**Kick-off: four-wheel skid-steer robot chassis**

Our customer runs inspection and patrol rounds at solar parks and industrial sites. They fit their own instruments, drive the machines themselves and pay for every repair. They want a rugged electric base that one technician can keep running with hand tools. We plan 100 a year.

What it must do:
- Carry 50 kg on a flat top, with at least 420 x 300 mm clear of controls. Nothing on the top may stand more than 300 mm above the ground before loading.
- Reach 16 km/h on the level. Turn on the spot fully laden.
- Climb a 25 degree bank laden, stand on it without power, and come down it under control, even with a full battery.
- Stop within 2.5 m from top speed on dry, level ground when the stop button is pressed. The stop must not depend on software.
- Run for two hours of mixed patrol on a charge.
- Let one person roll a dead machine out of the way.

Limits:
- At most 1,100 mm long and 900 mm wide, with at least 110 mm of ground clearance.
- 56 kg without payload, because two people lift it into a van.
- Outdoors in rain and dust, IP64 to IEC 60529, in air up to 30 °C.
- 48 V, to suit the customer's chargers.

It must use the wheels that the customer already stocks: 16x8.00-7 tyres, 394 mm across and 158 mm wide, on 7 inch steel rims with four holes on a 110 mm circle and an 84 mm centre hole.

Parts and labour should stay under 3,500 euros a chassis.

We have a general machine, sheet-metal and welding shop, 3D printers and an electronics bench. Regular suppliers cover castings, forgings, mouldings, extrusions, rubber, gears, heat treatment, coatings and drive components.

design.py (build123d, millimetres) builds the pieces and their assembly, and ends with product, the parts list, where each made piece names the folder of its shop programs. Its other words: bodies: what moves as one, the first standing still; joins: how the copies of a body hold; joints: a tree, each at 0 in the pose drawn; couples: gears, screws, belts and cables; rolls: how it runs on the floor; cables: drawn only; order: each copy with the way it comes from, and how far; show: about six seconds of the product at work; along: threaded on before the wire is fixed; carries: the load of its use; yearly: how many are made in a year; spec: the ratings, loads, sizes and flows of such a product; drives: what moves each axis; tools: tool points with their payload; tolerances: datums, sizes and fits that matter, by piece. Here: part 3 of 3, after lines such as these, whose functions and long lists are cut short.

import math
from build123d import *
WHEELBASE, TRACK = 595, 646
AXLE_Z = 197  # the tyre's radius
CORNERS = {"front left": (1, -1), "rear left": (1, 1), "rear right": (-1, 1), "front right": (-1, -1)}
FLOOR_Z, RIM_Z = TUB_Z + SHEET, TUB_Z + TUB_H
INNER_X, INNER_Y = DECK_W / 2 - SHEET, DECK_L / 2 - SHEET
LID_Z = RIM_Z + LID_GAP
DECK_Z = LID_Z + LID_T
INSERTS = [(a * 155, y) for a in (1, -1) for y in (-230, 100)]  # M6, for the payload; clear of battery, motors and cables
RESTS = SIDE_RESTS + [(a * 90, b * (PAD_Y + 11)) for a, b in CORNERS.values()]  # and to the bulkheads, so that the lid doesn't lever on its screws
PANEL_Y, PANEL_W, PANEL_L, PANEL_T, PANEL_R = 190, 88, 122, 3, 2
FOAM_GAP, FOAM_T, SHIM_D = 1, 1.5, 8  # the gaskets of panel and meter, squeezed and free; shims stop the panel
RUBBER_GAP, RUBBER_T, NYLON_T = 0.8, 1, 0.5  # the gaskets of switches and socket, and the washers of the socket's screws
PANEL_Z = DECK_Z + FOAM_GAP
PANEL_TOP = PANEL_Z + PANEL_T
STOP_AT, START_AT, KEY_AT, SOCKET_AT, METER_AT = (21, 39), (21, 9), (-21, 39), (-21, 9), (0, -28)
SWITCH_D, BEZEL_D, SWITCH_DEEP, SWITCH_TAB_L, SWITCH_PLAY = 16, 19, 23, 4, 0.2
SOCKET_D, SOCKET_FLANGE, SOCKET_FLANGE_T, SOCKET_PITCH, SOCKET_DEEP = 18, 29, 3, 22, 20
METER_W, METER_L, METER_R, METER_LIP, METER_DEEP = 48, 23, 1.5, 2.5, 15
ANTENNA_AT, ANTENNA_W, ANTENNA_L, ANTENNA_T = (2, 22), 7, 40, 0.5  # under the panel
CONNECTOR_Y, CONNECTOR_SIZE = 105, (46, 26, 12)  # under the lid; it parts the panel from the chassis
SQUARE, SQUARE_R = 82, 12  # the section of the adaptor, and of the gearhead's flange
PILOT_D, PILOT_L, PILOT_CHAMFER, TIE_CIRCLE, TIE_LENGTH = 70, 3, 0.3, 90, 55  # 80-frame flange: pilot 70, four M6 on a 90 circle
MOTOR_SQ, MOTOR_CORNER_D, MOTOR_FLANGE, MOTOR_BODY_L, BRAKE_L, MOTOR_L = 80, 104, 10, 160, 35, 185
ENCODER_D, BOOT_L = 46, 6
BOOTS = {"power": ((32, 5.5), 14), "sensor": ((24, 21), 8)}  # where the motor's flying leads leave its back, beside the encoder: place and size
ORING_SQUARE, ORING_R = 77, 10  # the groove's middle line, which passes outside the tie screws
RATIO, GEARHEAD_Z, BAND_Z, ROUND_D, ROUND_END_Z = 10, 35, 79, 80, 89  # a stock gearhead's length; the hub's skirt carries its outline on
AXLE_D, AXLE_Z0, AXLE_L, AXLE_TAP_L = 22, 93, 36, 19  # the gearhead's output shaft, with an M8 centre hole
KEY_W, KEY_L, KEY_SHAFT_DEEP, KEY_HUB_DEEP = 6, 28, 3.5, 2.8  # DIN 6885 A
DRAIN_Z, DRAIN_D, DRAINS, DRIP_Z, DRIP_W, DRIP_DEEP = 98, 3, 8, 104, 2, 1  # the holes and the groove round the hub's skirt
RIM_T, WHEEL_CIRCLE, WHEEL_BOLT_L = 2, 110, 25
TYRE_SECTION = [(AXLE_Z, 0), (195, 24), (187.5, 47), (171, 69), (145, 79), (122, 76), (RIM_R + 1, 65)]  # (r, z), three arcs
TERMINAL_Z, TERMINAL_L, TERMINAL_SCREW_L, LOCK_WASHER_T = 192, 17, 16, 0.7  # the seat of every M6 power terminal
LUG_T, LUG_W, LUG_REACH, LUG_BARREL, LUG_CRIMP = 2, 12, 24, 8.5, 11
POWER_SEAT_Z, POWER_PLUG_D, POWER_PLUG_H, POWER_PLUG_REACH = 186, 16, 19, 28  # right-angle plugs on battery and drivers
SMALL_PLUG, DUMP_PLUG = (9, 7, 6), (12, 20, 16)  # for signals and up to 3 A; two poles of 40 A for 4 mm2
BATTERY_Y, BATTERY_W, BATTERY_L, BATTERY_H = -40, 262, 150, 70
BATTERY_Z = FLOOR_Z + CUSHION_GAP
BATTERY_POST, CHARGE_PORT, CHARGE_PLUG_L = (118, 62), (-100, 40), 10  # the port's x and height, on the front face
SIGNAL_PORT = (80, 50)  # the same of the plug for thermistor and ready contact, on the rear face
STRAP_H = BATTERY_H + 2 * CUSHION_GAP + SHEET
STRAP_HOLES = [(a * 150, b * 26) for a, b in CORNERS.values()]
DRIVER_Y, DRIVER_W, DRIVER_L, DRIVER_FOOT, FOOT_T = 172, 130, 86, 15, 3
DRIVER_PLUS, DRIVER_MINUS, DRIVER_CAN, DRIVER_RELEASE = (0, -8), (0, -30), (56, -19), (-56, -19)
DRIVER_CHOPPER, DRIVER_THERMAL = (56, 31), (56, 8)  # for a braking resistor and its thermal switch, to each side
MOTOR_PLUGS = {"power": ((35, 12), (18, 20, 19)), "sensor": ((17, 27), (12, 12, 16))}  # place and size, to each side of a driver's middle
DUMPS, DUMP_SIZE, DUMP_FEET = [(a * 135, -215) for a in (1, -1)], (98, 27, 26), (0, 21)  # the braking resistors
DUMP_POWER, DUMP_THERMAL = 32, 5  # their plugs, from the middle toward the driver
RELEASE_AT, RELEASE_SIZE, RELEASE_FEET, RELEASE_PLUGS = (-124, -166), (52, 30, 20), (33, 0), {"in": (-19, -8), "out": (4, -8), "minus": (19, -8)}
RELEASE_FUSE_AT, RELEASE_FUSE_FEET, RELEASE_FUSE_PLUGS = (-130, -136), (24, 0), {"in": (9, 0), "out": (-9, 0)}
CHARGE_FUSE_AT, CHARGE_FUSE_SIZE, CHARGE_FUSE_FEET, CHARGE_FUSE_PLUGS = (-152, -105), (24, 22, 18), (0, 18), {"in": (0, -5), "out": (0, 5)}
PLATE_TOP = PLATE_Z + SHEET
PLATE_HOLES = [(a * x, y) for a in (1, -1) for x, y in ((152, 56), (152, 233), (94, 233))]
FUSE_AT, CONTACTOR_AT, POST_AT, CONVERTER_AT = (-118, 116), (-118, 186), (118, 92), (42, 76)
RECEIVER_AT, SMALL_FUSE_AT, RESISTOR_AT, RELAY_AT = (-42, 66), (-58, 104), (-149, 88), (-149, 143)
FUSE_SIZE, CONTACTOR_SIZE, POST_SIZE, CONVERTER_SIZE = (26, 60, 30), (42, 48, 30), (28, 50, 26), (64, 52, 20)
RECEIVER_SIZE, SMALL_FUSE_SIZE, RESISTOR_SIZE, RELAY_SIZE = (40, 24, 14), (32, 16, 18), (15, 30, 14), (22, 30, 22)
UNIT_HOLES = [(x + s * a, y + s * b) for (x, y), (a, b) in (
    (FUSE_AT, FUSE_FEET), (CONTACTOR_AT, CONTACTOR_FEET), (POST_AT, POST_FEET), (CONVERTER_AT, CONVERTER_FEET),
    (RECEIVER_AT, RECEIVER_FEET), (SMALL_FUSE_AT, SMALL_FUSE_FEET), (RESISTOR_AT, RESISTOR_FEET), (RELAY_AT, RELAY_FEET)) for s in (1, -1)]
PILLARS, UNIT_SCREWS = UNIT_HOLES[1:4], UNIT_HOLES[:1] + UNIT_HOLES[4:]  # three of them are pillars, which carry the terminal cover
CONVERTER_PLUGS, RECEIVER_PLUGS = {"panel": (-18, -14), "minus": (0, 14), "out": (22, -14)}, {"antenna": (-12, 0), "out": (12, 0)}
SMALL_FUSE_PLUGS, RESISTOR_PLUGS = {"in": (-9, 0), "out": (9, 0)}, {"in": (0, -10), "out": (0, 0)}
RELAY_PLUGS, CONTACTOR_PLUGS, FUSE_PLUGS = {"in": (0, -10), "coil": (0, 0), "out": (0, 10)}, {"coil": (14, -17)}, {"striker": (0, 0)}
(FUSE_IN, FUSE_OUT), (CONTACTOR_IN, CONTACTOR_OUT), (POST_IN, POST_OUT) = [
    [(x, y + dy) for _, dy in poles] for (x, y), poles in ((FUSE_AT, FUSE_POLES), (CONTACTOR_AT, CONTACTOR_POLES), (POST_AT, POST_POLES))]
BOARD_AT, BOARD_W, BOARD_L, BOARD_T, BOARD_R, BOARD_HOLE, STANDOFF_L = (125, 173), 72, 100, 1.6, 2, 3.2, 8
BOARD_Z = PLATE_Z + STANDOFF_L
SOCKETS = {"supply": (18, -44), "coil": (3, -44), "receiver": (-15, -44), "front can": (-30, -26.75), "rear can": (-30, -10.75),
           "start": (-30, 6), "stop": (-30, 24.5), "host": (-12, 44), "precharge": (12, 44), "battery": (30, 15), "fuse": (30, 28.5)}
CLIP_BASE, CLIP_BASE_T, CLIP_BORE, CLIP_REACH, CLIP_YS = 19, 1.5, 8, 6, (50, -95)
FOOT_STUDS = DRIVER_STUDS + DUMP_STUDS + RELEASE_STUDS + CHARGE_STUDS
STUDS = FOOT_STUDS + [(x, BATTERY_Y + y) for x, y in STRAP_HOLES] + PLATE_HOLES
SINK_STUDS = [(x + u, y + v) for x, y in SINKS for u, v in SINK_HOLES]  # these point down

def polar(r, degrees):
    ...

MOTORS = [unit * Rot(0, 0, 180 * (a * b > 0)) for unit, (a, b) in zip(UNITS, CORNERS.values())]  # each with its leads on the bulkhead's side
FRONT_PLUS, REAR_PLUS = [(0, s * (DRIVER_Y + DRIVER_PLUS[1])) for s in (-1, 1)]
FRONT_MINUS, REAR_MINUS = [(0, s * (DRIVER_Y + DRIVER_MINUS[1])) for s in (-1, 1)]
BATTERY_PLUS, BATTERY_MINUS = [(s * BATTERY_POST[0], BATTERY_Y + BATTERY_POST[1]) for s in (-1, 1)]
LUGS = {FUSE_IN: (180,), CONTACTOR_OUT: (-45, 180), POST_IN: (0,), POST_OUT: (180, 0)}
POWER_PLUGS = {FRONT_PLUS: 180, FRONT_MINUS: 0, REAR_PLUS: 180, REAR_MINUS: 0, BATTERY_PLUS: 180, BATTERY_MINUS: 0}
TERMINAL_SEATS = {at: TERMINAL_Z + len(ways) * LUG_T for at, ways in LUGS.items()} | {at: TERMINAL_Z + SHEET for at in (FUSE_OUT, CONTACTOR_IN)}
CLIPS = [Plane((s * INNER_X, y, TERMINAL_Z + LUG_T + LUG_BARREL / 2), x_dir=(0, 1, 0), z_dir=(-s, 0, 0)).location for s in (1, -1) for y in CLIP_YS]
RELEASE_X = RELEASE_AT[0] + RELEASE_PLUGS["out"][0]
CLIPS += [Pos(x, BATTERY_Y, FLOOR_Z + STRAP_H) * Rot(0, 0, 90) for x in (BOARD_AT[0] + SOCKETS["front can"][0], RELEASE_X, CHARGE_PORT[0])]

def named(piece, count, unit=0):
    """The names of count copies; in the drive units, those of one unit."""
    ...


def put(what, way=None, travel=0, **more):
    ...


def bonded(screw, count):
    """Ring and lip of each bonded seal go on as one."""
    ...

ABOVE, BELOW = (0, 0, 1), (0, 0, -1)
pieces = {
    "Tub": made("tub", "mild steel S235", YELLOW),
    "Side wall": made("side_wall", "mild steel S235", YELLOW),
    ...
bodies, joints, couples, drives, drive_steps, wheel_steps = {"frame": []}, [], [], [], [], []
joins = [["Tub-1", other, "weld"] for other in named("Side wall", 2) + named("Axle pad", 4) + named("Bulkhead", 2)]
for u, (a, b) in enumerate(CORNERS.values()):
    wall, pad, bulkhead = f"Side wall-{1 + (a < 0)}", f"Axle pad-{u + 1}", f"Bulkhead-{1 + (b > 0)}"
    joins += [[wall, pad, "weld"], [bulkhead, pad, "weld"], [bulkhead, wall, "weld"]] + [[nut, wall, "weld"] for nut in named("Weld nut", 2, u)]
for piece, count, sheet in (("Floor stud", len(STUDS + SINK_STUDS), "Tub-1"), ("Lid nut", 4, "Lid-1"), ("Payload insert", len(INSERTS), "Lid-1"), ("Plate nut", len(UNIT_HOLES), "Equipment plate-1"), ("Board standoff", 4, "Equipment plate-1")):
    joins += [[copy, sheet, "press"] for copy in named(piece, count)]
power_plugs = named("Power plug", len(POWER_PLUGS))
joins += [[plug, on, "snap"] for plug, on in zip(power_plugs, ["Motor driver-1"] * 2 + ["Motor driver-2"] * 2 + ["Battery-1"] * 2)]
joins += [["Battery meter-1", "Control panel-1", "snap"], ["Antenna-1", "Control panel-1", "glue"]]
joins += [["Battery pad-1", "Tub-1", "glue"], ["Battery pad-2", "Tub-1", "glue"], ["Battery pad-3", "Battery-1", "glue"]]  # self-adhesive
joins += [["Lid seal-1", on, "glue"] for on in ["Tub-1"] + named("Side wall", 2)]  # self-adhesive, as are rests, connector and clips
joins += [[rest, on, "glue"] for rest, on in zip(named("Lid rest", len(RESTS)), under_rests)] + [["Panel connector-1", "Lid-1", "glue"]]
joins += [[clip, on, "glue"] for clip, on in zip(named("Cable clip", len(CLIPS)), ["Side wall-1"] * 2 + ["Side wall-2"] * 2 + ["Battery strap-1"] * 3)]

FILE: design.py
for u, (corner, (a, b)) in enumerate(CORNERS.items()):
    n, wheel, rotor, out, inward = u + 1, f"{corner} wheel", f"{corner} motor", (a, 0, 0), (-a, 0, 0)
    tyre, cap_screws = [f"{piece}-{n}" for piece in ("Rim", "Tyre", "Tyre valve", "Tyre valve stem")], named("Hub cap screw, thread lock", 4, u)
    case, coupling, shaft = gearhead = [f"{piece}-{n}" for piece in ("Gearhead", "Gearhead input", "Gearhead output")]
    bodies[wheel] = [shaft] + [f"{piece}-{n}" for piece in ("Hub key", "Hub", "Hub washer", "Hub screw, thread lock", "Hub cap")]
    bodies[wheel] += tyre + cap_screws + named("Wheel screw", 4, u) + named("Wheel nut", 4, u)
    bodies[rotor] = [f"Motor rotor-{n}", coupling, f"Clamp screw, thread lock-{n}"]
    axis = {"at": [a * TRACK / 2, b * WHEELBASE / 2, AXLE_Z], "axis": [1, 0, 0]}
    joints += [{"name": wheel, "type": "hinge", "on": "frame", "moves": wheel, **axis}, {"name": rotor, "type": "hinge", "on": "frame", "moves": rotor, **axis}]
    couples += [{"follows": rotor, "drive": wheel, "ratio": RATIO, "between": [coupling, shaft], "unit": True}]
    joins += [[coupling, f"Motor rotor-{n}", "clamp"]]
    drives += [{"joint": wheel, "by": [f"Motor-{n}", f"Motor rotor-{n}"], "rated": 40, "peak": 80, "speed": 1293, "brake": True}]  # 4.2 N m x 10 x 0.96; 16 km/h
    # Each drive is built and run on the bench, and goes into the tub from outside; its leads go first, and are led through the bulkhead from above.
    # It is clamped bare metal on bare metal, wetted with anaerobic flange sealant against rust: 4 x 8.3 kN hold 290 N m by friction, and tilt adds 1 kN a screw
    drive_steps += [
        {"group": f"drive {n}", "steps": [
            put(gearhead), put(f"Hub key-{n}", (0, a, 0), 8), put(f"Clamp screw, thread lock-{n}", BELOW, 30), put(f"Gearhead O-ring-{n}", inward, 28),
            put(f"Motor adaptor-{n}", inward, 28), put(f"Pad O-ring-{n}", inward, 12), put([f"Motor-{n}", f"Motor rotor-{n}"], inward, 40),
            put(named("Tie screw, thread lock", 4, u), inward, 235), put(f"Key hole screw, thread lock-{n}", BELOW, 15)]},
        put(f"@drive {n}", out, 200), put(named("Mount washer", 4, u), out, 50), put(named("Mount screw, thread lock", 4, u), out, 50)]
    # The shaft's plain end enters the hub first, and the keyway shows through the open bore
    wheel_steps += [
        {"group": f"wheel {n}", "steps": [put(tyre), put(f"Hub-{n}", inward, 85), put(named("Wheel screw", 4, u), out, 95), put(named("Wheel nut", 4, u), inward, 70)]},
        put(f"@wheel {n}", out, 80), put(f"Hub washer-{n}", out, 85), put(f"Hub screw, thread lock-{n}", out, 100), put(f"Hub cap-{n}", out, 80), put(cap_screws, out, 85)]

stud_nuts, lugs, terminal_screws = named("Stud nut", len(STUDS)), named("Cable lug", sum(map(len, LUGS.values()))), named("Terminal screw", len(TERMINAL_SEATS))
lock_washers, clips = named("Terminal lock washer", len(TERMINAL_SEATS)), named("Cable clip", len(CLIPS))
studs, first_strap_nut, first_plate_nut = named("Floor stud", len(STUDS + SINK_STUDS)), len(FOOT_STUDS), len(FOOT_STUDS + STRAP_HOLES)
order = [
    put("Tub-1"), put(studs[:len(STUDS)], BELOW, 18), put(studs[len(STUDS):], ABOVE, 18),
    put(named("Axle pad", 2, 0), (1, 0, 0), 10), put(named("Axle pad", 2, 1), (-1, 0, 0), 10),
    put(named("Bulkhead", 2), ABOVE, 95),
    {"group": "left wall", "steps": [put("Side wall-1"), put(named("Weld nut", 4, 0), ABOVE, 5)]}, put("@left wall", ABOVE, 95),
    {"group": "right wall", "steps": [put("Side wall-2"), put(named("Weld nut", 4, 1), ABOVE, 5)]}, put("@right wall", ABOVE, 95),
    put("Breather gasket-1", (0, 1, 0), 5), put("Breather-1", (0, 1, 0), 12), put("Breather nut-1", path=[[0, -15, 0], [0, 0, 45]]),
    *drive_steps,
    put(clips[:2], path=[[-30, 0, 0], [0, 0, 70]]), put(clips[2:4], path=[[30, 0, 0], [0, 0, 70]]),
    # Heat sinks and resistors are bedded on bare patches of the floor in heat-conducting silicone, which also keeps water off them
    put(named("Heat sink", 2), BELOW, 20), put(named("Heat sink pillar, thread lock", len(SINK_STUDS)), BELOW, 30),
    put(named("Heat sink guard", 2), BELOW, 50), put(named("Guard screw, thread lock", len(SINK_STUDS)), BELOW, 15),
    *[put(f"Braking resistor-{k + 1}", path=[[0, 0, 20], [-math.copysign(25, x), 0, 0], [0, 0, 75]]) for k, (x, y) in enumerate(DUMPS)],
    put(["Brake release converter-1", "Brake release fuse-1", "Charging fuse-1"], ABOVE, 95), put(named("Motor driver", 2), ABOVE, 95), put(stud_nuts[:first_strap_nut], ABOVE, 95),
    {"group": "equipment", "steps": [
        put("Equipment plate-1"), put(named("Plate nut", len(UNIT_HOLES)), BELOW, 5), put(named("Board standoff", 4), BELOW, 10),
        put([f"{piece}-1" for piece in ("Main fuse", "Contactor", "Minus post", "DC converter", "Radio receiver", "Control fuse", "Precharge resistor", "Precharge relay")], ABOVE, 20),
        put(named("Unit screw, nylon patch", len(UNIT_SCREWS)), ABOVE, 55), put(named("Cover pillar", len(PILLARS)), ABOVE, 55), put("Link bar-1", ABOVE, 25),
        *[put(lug, ABOVE, 25) for lug in lugs], put(lock_washers, ABOVE, 25), put(terminal_screws, ABOVE, 40),
        put("Terminal cover-1", ABOVE, 10), put(named("Cover screw, nylon patch", len(PILLARS)), ABOVE, 15),
        put("Controller board-1", ABOVE, 50), put(named("Board screw, thread lock", 4), ABOVE, 50)]},
    put(named("Plate spacer", len(PLATE_HOLES)), ABOVE, 95), put("@equipment", ABOVE, 95), put(stud_nuts[first_plate_nut:], ABOVE, 90),
    put(["Battery pad-1", "Battery pad-2"], ABOVE, 95), put("Battery-1", ABOVE, 95), put("Battery pad-3", ABOVE, 25),
    put("Battery strap-1", ABOVE, 95), put(stud_nuts[first_strap_nut:first_plate_nut], ABOVE, 95), put(clips[4:], ABOVE, 20),
    put(power_plugs[:4], ABOVE, 60), put(power_plugs[4:], ABOVE, 60),  # the battery's last
    *wheel_steps,
    {"group": "panel", "steps": [
        put("Control panel-1"), put("Antenna-1", BELOW, 5), put([*named("Switch gasket", 3), "Socket gasket-1", "Meter gasket-1"], ABOVE, 5),
        put(["Charging socket-1", "Charging socket cap-1"], ABOVE, 30), put(named("Socket sealing washer", 4), ABOVE, 25),
        put(named("Socket screw", 4), ABOVE, 25), put(named("Socket nut", 4), BELOW, 25),
        put(["Key switch-1", "Key switch barrel-1"], ABOVE, 50), put("Switch nut-3", BELOW, 32),
        put(["Start button body-1", "Start button-1"], ABOVE, 50), put("Switch nut-2", BELOW, 32),
        put(["Emergency stop body-1", "Emergency stop button-1"], ABOVE, 50), put("Switch nut-1", BELOW, 32), put("Battery meter-1", ABOVE, 35)]},
    {"group": "lid", "steps": [
        put("Lid-1"), put(named("Lid nut", 4), BELOW, 5), put(named("Payload insert", len(INSERTS)), BELOW, 5), put("Panel gasket-1", ABOVE, 5), put(named("Panel stop shim", 4), ABOVE, 5), put("@panel", ABOVE, 35),
        *bonded("Panel screw", 4), put(named("Panel screw, thread lock", 4), ABOVE, 30), put("Panel connector-1", BELOW, 15)]},
    put(named("Lid rest", len(RESTS)), ABOVE, 20), put("Lid seal-1", ABOVE, 160), put("@lid", ABOVE, 180), *bonded("Lid screw", 8), put(named("Lid screw, thread lock", 8), ABOVE, 160)]


def cable(d, colour, *corners):
    """A cable through these corners, each rounded as widely as its legs allow, to 4.5 diameters."""
    corners = [Vector(c) for c in corners]
    legs = [b - a for a, b in zip(corners, corners[1:])]
    stations = [(corners[0], legs[0])]
    for k, (corner, before, after) in enumerate(zip(corners[1:], legs, legs[1:])):
        room = min(before.length * (0.9 if k == 0 else 0.49), after.length * (0.9 if k == len(legs) - 2 else 0.49))
        back = min(room, 4.5 * d * math.tan(math.radians(before.get_angle(after) / 2)))
        stations += [(corner - before.normalized() * back, before), (corner + after.normalized() * back, after)]
    stations.append((corners[-1], legs[-1]))
    return {"d": d, "finish": f"{colour} rubber", "through": [["frame", list(point), list(way.normalized())] for point, way in stations]}


def lug(terminal, k=0, beyond=0):
    """The mouth of a terminal's kth lug, or a point straight ahead of it."""
    return Vector(*terminal, TERMINAL_Z + k * LUG_T + LUG_BARREL / 2) + Vector(polar(LUG_REACH + beyond, LUGS[terminal][k]))


def plug(at, beyond=0):
    """The mouth of a power plug, or a point straight ahead of it."""
    return Vector(*at, AXLE_Z) + Vector(polar(POWER_PLUG_REACH + beyond, POWER_PLUGS[at]))


def tap(at, end):
    """A short 2.5 mm2 lead from a power terminal to a unit's plug. Its ring lies under the screw's head; it is drawn ending on the head"""
    head = Vector(*at, TERMINAL_SEATS[at] + LOCK_WASHER_T + 4)
    over = Vector(end.X, end.Y, head.Z)
    return head + (over - head).normalized() * 5, over, end


def on_board(socket, z=BOARD_Z + BOARD_T, aside=0):
    return BOARD_AT[0] + SOCKETS[socket][0] + aside, BOARD_AT[1] + SOCKETS[socket][1], z


def on_panel(at, z, aside=0):
    return at[0] + aside, PANEL_Y + at[1], z


def on_plugs(at, size, plugs, base=PLATE_TOP):
    """The top of each plug of a unit."""
    return {name: Vector(at[0] + x, at[1] + y, base + size[2] + SMALL_PLUG[2]) for name, (x, y) in plugs.items()}


def on_driver(end, at, size=SMALL_PLUG):
    return end * at[0], end * (DRIVER_Y + at[1]), POWER_SEAT_Z + size[2]


def motor_lead(motor, a, b, name):
    """Straight out of the motor's back, past the other motor's lead, and in one wide bend through the bulkhead to the driver's far socket.
    That leaves 20 mm of slack for lifting its plug, which lies in the open."""
    start, ((x, y), size) = (motor * Pos(*BOOTS[name][0], -MOTOR_BODY_L - BOOT_L)).position, MOTOR_PLUGS[name]
    return start, (-a * x, start.Y, start.Z), (-a * x, b * (DRIVER_Y + y + size[1] / 2), AXLE_Z)


def dump_lead(dump, start, end, size, z, aside=0):
    """From a plug of the front driver, up to the height z, to a plug of the braking resistor on that side."""
    side = math.copysign(1, dump[0])
    return arch(on_driver(-1, (-side * start[0], start[1] - aside), size), z, (dump[0] - side * end, dump[1] + aside, FLOOR_Z + DUMP_SIZE[2] + size[2]))


def to_connector(at, z, low, x, aside=0):
    """From a control's underside down to the height low, forward, and up into the connector under the lid."""
    back = CONNECTOR_Y + CONNECTOR_SIZE[1] / 2
    return on_panel(at, z, aside), on_panel(at, low, aside), (x, back + 36, low), (x, back + 12, CONNECTOR_Z), (x, back, CONNECTOR_Z)


def service_loop(out, back, apex, z):
    """The slack that lets the lid be lifted and unplugged: from the connector forward over the battery at x = out, and across to x = back at the height z."""
    front = CONNECTOR_Y - CONNECTOR_SIZE[1] / 2
    return (out, front, CONNECTOR_Z), (out, front - 20, CONNECTOR_Z), (out, apex, z), (back, apex, z)


def along_wall(x, start, end):
    """Out to x, level along the side wall, and in again."""
    return start, (x, start.Y, start.Z), (x, end.Y, start.Z), end


def dropped(end, z):
    """The last two corners of a cable that comes straight down from the height z."""
    x, y, _ = end
    return (x, y, z), end


def arch(start, z, end, *between):
    """Straight up to the height z, across by way of these places, and straight down."""
    return *dropped(start, z)[::-1], *[(x, y, z) for x, y in between], *dropped(end, z)


LANE_X, KNEE_X, POWER_D, TAP_D = INNER_X - CLIP_REACH, 173.5, 8, 3.5
CONTROLS_Z, CONNECTOR_Z = PANEL_TOP + RUBBER_GAP, LID_Z - CONNECTOR_SIZE[2] / 2
LOOP_Z, CAN_Z = FLOOR_Z + STRAP_H + 3, FLOOR_Z + STRAP_H + CLIP_REACH
SWITCH_Z, METER_Z = CONTROLS_Z - SWITCH_DEEP - SWITCH_TAB_L, PANEL_TOP + FOAM_GAP - METER_DEEP
PORT_X, PORT_Y, PORT_Z = CHARGE_PORT[0], BATTERY_Y - BATTERY_L / 2 - CHARGE_PLUG_L, BATTERY_Z + CHARGE_PORT[1]
converter, receiver = on_plugs(CONVERTER_AT, CONVERTER_SIZE, CONVERTER_PLUGS), on_plugs(RECEIVER_AT, RECEIVER_SIZE, RECEIVER_PLUGS)
small_fuse, resistor = on_plugs(SMALL_FUSE_AT, SMALL_FUSE_SIZE, SMALL_FUSE_PLUGS), on_plugs(RESISTOR_AT, RESISTOR_SIZE, RESISTOR_PLUGS)
relay, contactor = on_plugs(RELAY_AT, RELAY_SIZE, RELAY_PLUGS), on_plugs(CONTACTOR_AT, CONTACTOR_SIZE, CONTACTOR_PLUGS)
release, release_fuse = on_plugs(RELEASE_AT, RELEASE_SIZE, RELEASE_PLUGS, FLOOR_Z), on_plugs(RELEASE_FUSE_AT, SMALL_FUSE_SIZE, RELEASE_FUSE_PLUGS, FLOOR_Z)
charge_fuse = on_plugs(CHARGE_FUSE_AT, CHARGE_FUSE_SIZE, CHARGE_FUSE_PLUGS, FLOOR_Z)
striker, signal = on_plugs(FUSE_AT, FUSE_SIZE, FUSE_PLUGS)["striker"], Vector(SIGNAL_PORT[0], BATTERY_Y + BATTERY_L / 2 + SMALL_PLUG[2], BATTERY_Z + SIGNAL_PORT[1])
# 48 V drive rail: battery (20 Ah, 100 A) > its plugs, which are the isolator > 100 A fuse > link bar > contactor > both drivers; back through the minus post.
#   All of it is 16 mm2 silicone cable (180 C), good for 135 A in the closed tub. Each driver limits its own draw to 45 A:
#   that is rated torque at top speed, or peak torque on all four wheels up to 7 km/h.
# Each motor (27 A, 54 A at peak): one driver channel (30 A, 60 A peak), by 3 x 4 mm2; its brake (24 V, 0.4 A) by two more cores, from that channel's brake output;
#   Hall sensors, encoder and thermistor by the sensor lead. Both are the motor's own leads, and plug into the driver. Hot motors or drivers lower the current limit.
# Battery signals: thermistor and ready contact > four cores > the board. It lowers the drivers' limit from 90 A at 45 C to 20 A at 55 C,
#   and at 57 C brings the robot to rest on its motors, before the BMS cuts at 60 C.
# Downhill speed: the board's inertial sensor gives the slope, and the board allows 16 km/h to 3 degrees, 12 at 10, 9 at 15, 6 at 20, 4 at 25 and 2 at 30.
#   With its payload the robot then returns 470 W at most, which the battery takes (10 A). The speeds on slopes are halved, to 210 W,
#   when the battery takes no charge: the drivers report the bus over 53.5 V, or the cells are under 5 C or over 45 C.
# Braking: what the battery doesn't take goes through the front driver's two choppers into the two resistors, for both drivers share one bus.
#   Each gets 28 A at 56 V, by 2 x 4 mm2 silicone wire and 40 A plugs, for under a second in a stop from top speed (1.2 kJ, 4 K).
#   With its heat sink and the floor, but without the guard, each sheds an estimated 100 W at a crawl and 130 W at 8 km/h, at 110 C in air of 35 C, and stores 37 kJ.
#   Its thermal switch goes to the driver by a lead of its own; if that opens, the robot stops and its brakes hold it.
# 48 V control rail: main fuse > 60 mm of 2.5 mm2 > 3 A fuse > key switch > converter and meter.
# Precharge: 3 A fuse > 10 ohm > relay > the drivers' side of the contactor. With the drivers awake (0.12 A) the bus reaches 97% in 0.3 s;
#   the board reads that over CAN before it closes the contactor, and refuses to start if the bus is live beforehand.
# 12 V rail: converter (3 A) > controller board, which makes 5 V for the receiver and 3.3 V, and commands the drivers over CAN.
#   A lost radio or CAN link stops the robot. The start button and its lamp go to the board; its host socket is left free for the buyer's computer.
# Stop loop: 12 V > the battery's ready contact > the main fuse's microswitch > both contacts of the stop button.
#   First contact > the coils of contactor (0.33 A) and precharge relay (0.08 A) > the board's two MOSFETs.
#   Second contact > the fourth core of each CAN cable > the drivers' safe torque off input, which also cuts their brake outputs.
#   A tripped BMS or a blown main fuse opens the loop itself, even while rolling motors keep the bus up; the open contactor then parts them from the control rail.
#   So the button, the key, the 3 A fuse, the main fuse or the BMS each leave the motors dead and the four spring brakes on, with no software.
# Brake release, for rolling a dead robot: charging port > 2 A fuse > the key, held past off against its spring > isolated converter (24 V, 2.1 A)
#   > each driver's release input, which feeds its two brakes (0.4 A each) through diodes. The drive rail stays off, and the brakes close when the key is let go.
#   It needs no main fuse, 3 A fuse, contactor, board or stop loop. The port stays live when the BMS cuts the main output,
#   and with a dead pack the charger or any 48 V battery in the charging socket feeds it.
# Charging, 10 A: socket > two poles of the panel connector for each lead > 1.5 mm2 > 15 A fuse > the battery's charging port.
#   The BMS guards the charge, but can't break a current out of that port, so the fuse stands next to it. There are no fans.
# All the panel's leads but the antenna's pass one connector under the lid. Leads to one plug are mostly drawn as one sheathed cable
cables = [
    cable(POWER_D, "red", *along_wall(-KNEE_X, plug(BATTERY_PLUS), lug(FUSE_IN))),
    cable(POWER_D, "black", *along_wall(KNEE_X, plug(BATTERY_MINUS), lug(POST_IN))),
    cable(POWER_D, "red", lug(CONTACTOR_OUT), lug(CONTACTOR_OUT, 0, 27), plug(REAR_PLUS, 20), plug(REAR_PLUS)),
    cable(POWER_D, "black", lug(POST_OUT), lug(POST_OUT, 0, 18), plug(REAR_MINUS, 18), plug(REAR_MINUS)),
    cable(POWER_D, "red", *along_wall(-LANE_X, lug(CONTACTOR_OUT, 1), plug(FRONT_PLUS))),

    cable(POWER_D, "black", *along_wall(LANE_X, lug(POST_OUT, 1), plug(FRONT_MINUS))),
    *[cable(d, colour, *motor_lead(motor, a, b, name)) for motor, (a, b) in zip(MOTORS, CORNERS.values()) for d, colour, name in ((10, "orange", "power"), (5, "grey", "sensor"))],
    *[cable(4.5, colour, *dump_lead(dump, DRIVER_CHOPPER, DUMP_POWER, DUMP_PLUG, 222, aside)) for dump in DUMPS for colour, aside in (("red", 5), ("black", -5))],
    *[cable(3, "white", *dump_lead(dump, DRIVER_THERMAL, DUMP_THERMAL, SMALL_PLUG, 205)) for dump in DUMPS],
    cable(4, "grey", signal, signal + (0, 22, 0), (125, 70, 224), *dropped(on_board("battery"), 224)),
    cable(3, "yellow", *arch(striker, 209, on_board("fuse"), (-85, 110), (168, 110), (168, 175))),
    # Charging port to its fuse
    cable(2.5, "red", (PORT_X - 1.5, PORT_Y, PORT_Z), (PORT_X - 1.5, PORT_Y - 18, PORT_Z), (CHARGE_FUSE_AT[0], PORT_Y - 18, PORT_Z), *dropped(charge_fuse["in"], PORT_Z)),
    # Brake release
    cable(2.5, "red", (PORT_X - 5, PORT_Y, PORT_Z), (PORT_X - 5, release_fuse["in"].Y, PORT_Z), *dropped(release_fuse["in"], PORT_Z)),
    cable(2.5, "black", (PORT_X + 5, PORT_Y, PORT_Z), (PORT_X + 5, -138, PORT_Z), (PORT_X + 5, -154, 188), *dropped(release["minus"], 188)),
    cable(3, "brown", *arch(release["out"] + (3, 0, 0), 214, on_driver(-1, DRIVER_RELEASE), (20, -174))),
    cable(3, "brown", *arch(release["out"], CAN_Z, on_driver(1, DRIVER_RELEASE), (RELEASE_X, 60))),
    cable(TAP_D, "red", *tap(FUSE_OUT, small_fuse["in"])),
    cable(TAP_D, "black", *tap(POST_IN, converter["minus"])),
    cable(TAP_D, "orange", *tap(CONTACTOR_OUT, relay["out"])),
    cable(2.5, "red", *arch(small_fuse["out"] - (2, 0, 0), 205, resistor["in"])),
    cable(2.5, "orange", *arch(resistor["out"], 204, relay["in"])),
    cable(4, "grey", *arch(converter["out"], 214, on_board("supply"))),
    cable(3, "blue", *arch(on_board("coil"), 209, contactor["coil"], (70, 122), (-60, 122))),
    cable(3, "blue", *arch(on_board("precharge"), 209, relay["coil"], (149, 190), (149, 116), (-80, 116))),
    *[cable(1.4, colour, *arch(on_board("receiver", aside=x), 204.5 + x / 2, receiver["out"] - (x, 0, 0))) for colour, x in (("black", -2.5), ("white", 0), ("red", 2.5))],
    cable(5, "purple", *arch(on_board("rear can"), 212, on_driver(1, DRIVER_CAN))),
    cable(5, "purple", *arch(on_board("front can"), CAN_Z, on_driver(-1, DRIVER_CAN), (on_board("front can")[0], -125))),
    # From the controls to the connector
    cable(5, "black", *to_connector(SOCKET_AT, CONTROLS_Z - SOCKET_DEEP, 215, -18)),
    *[cable(3.5, colour, *to_connector(KEY_AT, SWITCH_Z, low, x, aside)) for colour, low, x, aside in (("brown", 210, -12, -2), ("orange", 214.5, -6, 2))],
    *[cable(1.8, colour, on_panel(METER_AT, METER_Z, x), on_panel(METER_AT, 231, x), (x, 140, 231), (x, 128, CONNECTOR_Z), (x, CONNECTOR_Y + CONNECTOR_SIZE[1] / 2, CONNECTOR_Z))
      for colour, x in (("orange", -2), ("black", 2))],
    cable(3, "green", *to_connector(START_AT, SWITCH_Z, 215.5, 9)),
    cable(4, "yellow", *to_connector(STOP_AT, SWITCH_Z, 211, 17)),
    # From the connector to the chassis
    cable(2.5, "brown", *service_loop(-20, release["in"].X, 42, LOOP_Z), *dropped(release["in"], LOOP_Z)),
    cable(2.5, "red", *service_loop(-17, release_fuse["out"].X, 36, LOOP_Z), *dropped(release_fuse["out"], LOOP_Z)),
    cable(2.5, "red", *service_loop(-13.5, PORT_X - 1.5, 23, CAN_Z), (PORT_X - 1.5, -60, CAN_Z), (PORT_X - 1.5, charge_fuse["out"].Y, CONNECTOR_Z), *dropped(charge_fuse["out"], CONNECTOR_Z)),
    cable(2.5, "black", *service_loop(-10.5, PORT_X + 1.5, 20, CAN_Z), *[(PORT_X + 1.5, y, z) for y, z in ((PORT_Y - 22, CAN_Z), (PORT_Y - 22, PORT_Z), (PORT_Y, PORT_Z))]),
    cable(2.5, "red", *service_loop(-7, -45, 0, CONNECTOR_Z), *dropped(small_fuse["out"] + (2, 0, 0), CONNECTOR_Z)),
    cable(4, "orange", *service_loop(-2, 30, -30, LOOP_Z), *dropped(converter["panel"], LOOP_Z)),
    cable(3, "green", *service_loop(9, 70, -10, CONNECTOR_Z), *dropped(on_board("start"), CONNECTOR_Z)),
    cable(4, "yellow", *service_loop(17, 55, 0, CONNECTOR_Z), (70, 170, CONNECTOR_Z), *dropped(on_board("stop"), CONNECTOR_Z)),
    cable(1.5, "black", on_panel(ANTENNA_AT, PANEL_Z - ANTENNA_T), on_panel(ANTENNA_AT, 222), (2, 150, 222), (-28, 110, 226), (-28, 50, 236), (-28, -30, 236), (-54, -30, 236),
          *dropped(receiver["antenna"], 236)),
]


def fit(d, z, size, **more):
    return {"at": [d / 2, 0, z], "size": size, **more}


# The adaptor's bore and faces line the motor up with the gearhead; the hub's bore and spigot are turned in one chucking
tolerances = {
    "Motor adaptor": {"datums": [[0, SQUARE / 2 - 1, GEARHEAD_Z], [PILOT_D / 2, 0, GEARHEAD_Z - 2]],
                      "features": [fit(PILOT_D, GEARHEAD_Z - 2, "H7", ra=1.6), {"at": [0, ORING_SQUARE / 2, 0], "place": 0.03}]},
    "Hub": {"datums": [[AXLE_D / 2 + 3, KEY_W, AXLE_Z0], [-AXLE_D / 2, 0, DRIP_Z]], "features": [fit(-AXLE_D, DRIP_Z, "H7", ra=1.6)]},
}
WHEELS = [f"{corner} wheel" for corner in CORNERS]
product = {
    "name": "Four-wheel skid-steer robot chassis",
    "yearly": 100,
    "pieces": pieces,
    "bodies": bodies,
    "joins": joins,
    "joints": joints,
    "couples": couples,
    "drives": drives,
    "rolls": {"along": [0, -1, 0], "wheels": [[wheel, f"Tyre-{u + 1}"] for u, wheel in enumerate(WHEELS)]},
    "tools": [{"on": "Lid-1", "at": [0, 0, DECK_Z], "payload_kg": 50}],
    "carries": [{"on": ["Lid-1"], "newtons": 490}],
    "cables": cables,
    "order": order,
    "show": [{"move": {"roll": 900}, "seconds": 2}, {"move": {"roll": -400}, "seconds": 2.5}, {"move": {"roll": 0}, "seconds": 1.5}],
    "tolerances": tolerances,
    "spec": {"size": [2 * (TRACK / 2 + TYRE_SECTION[4][1]), WHEELBASE + 2 * AXLE_Z, 2 * AXLE_Z], "grams": 56000, "volts": 48, "ip": 64, "run_hours": 2, "use": "vehicle, outdoor",
             "mates": [["Hub-1", f"PCD {WHEEL_CIRCLE}"]]},
}
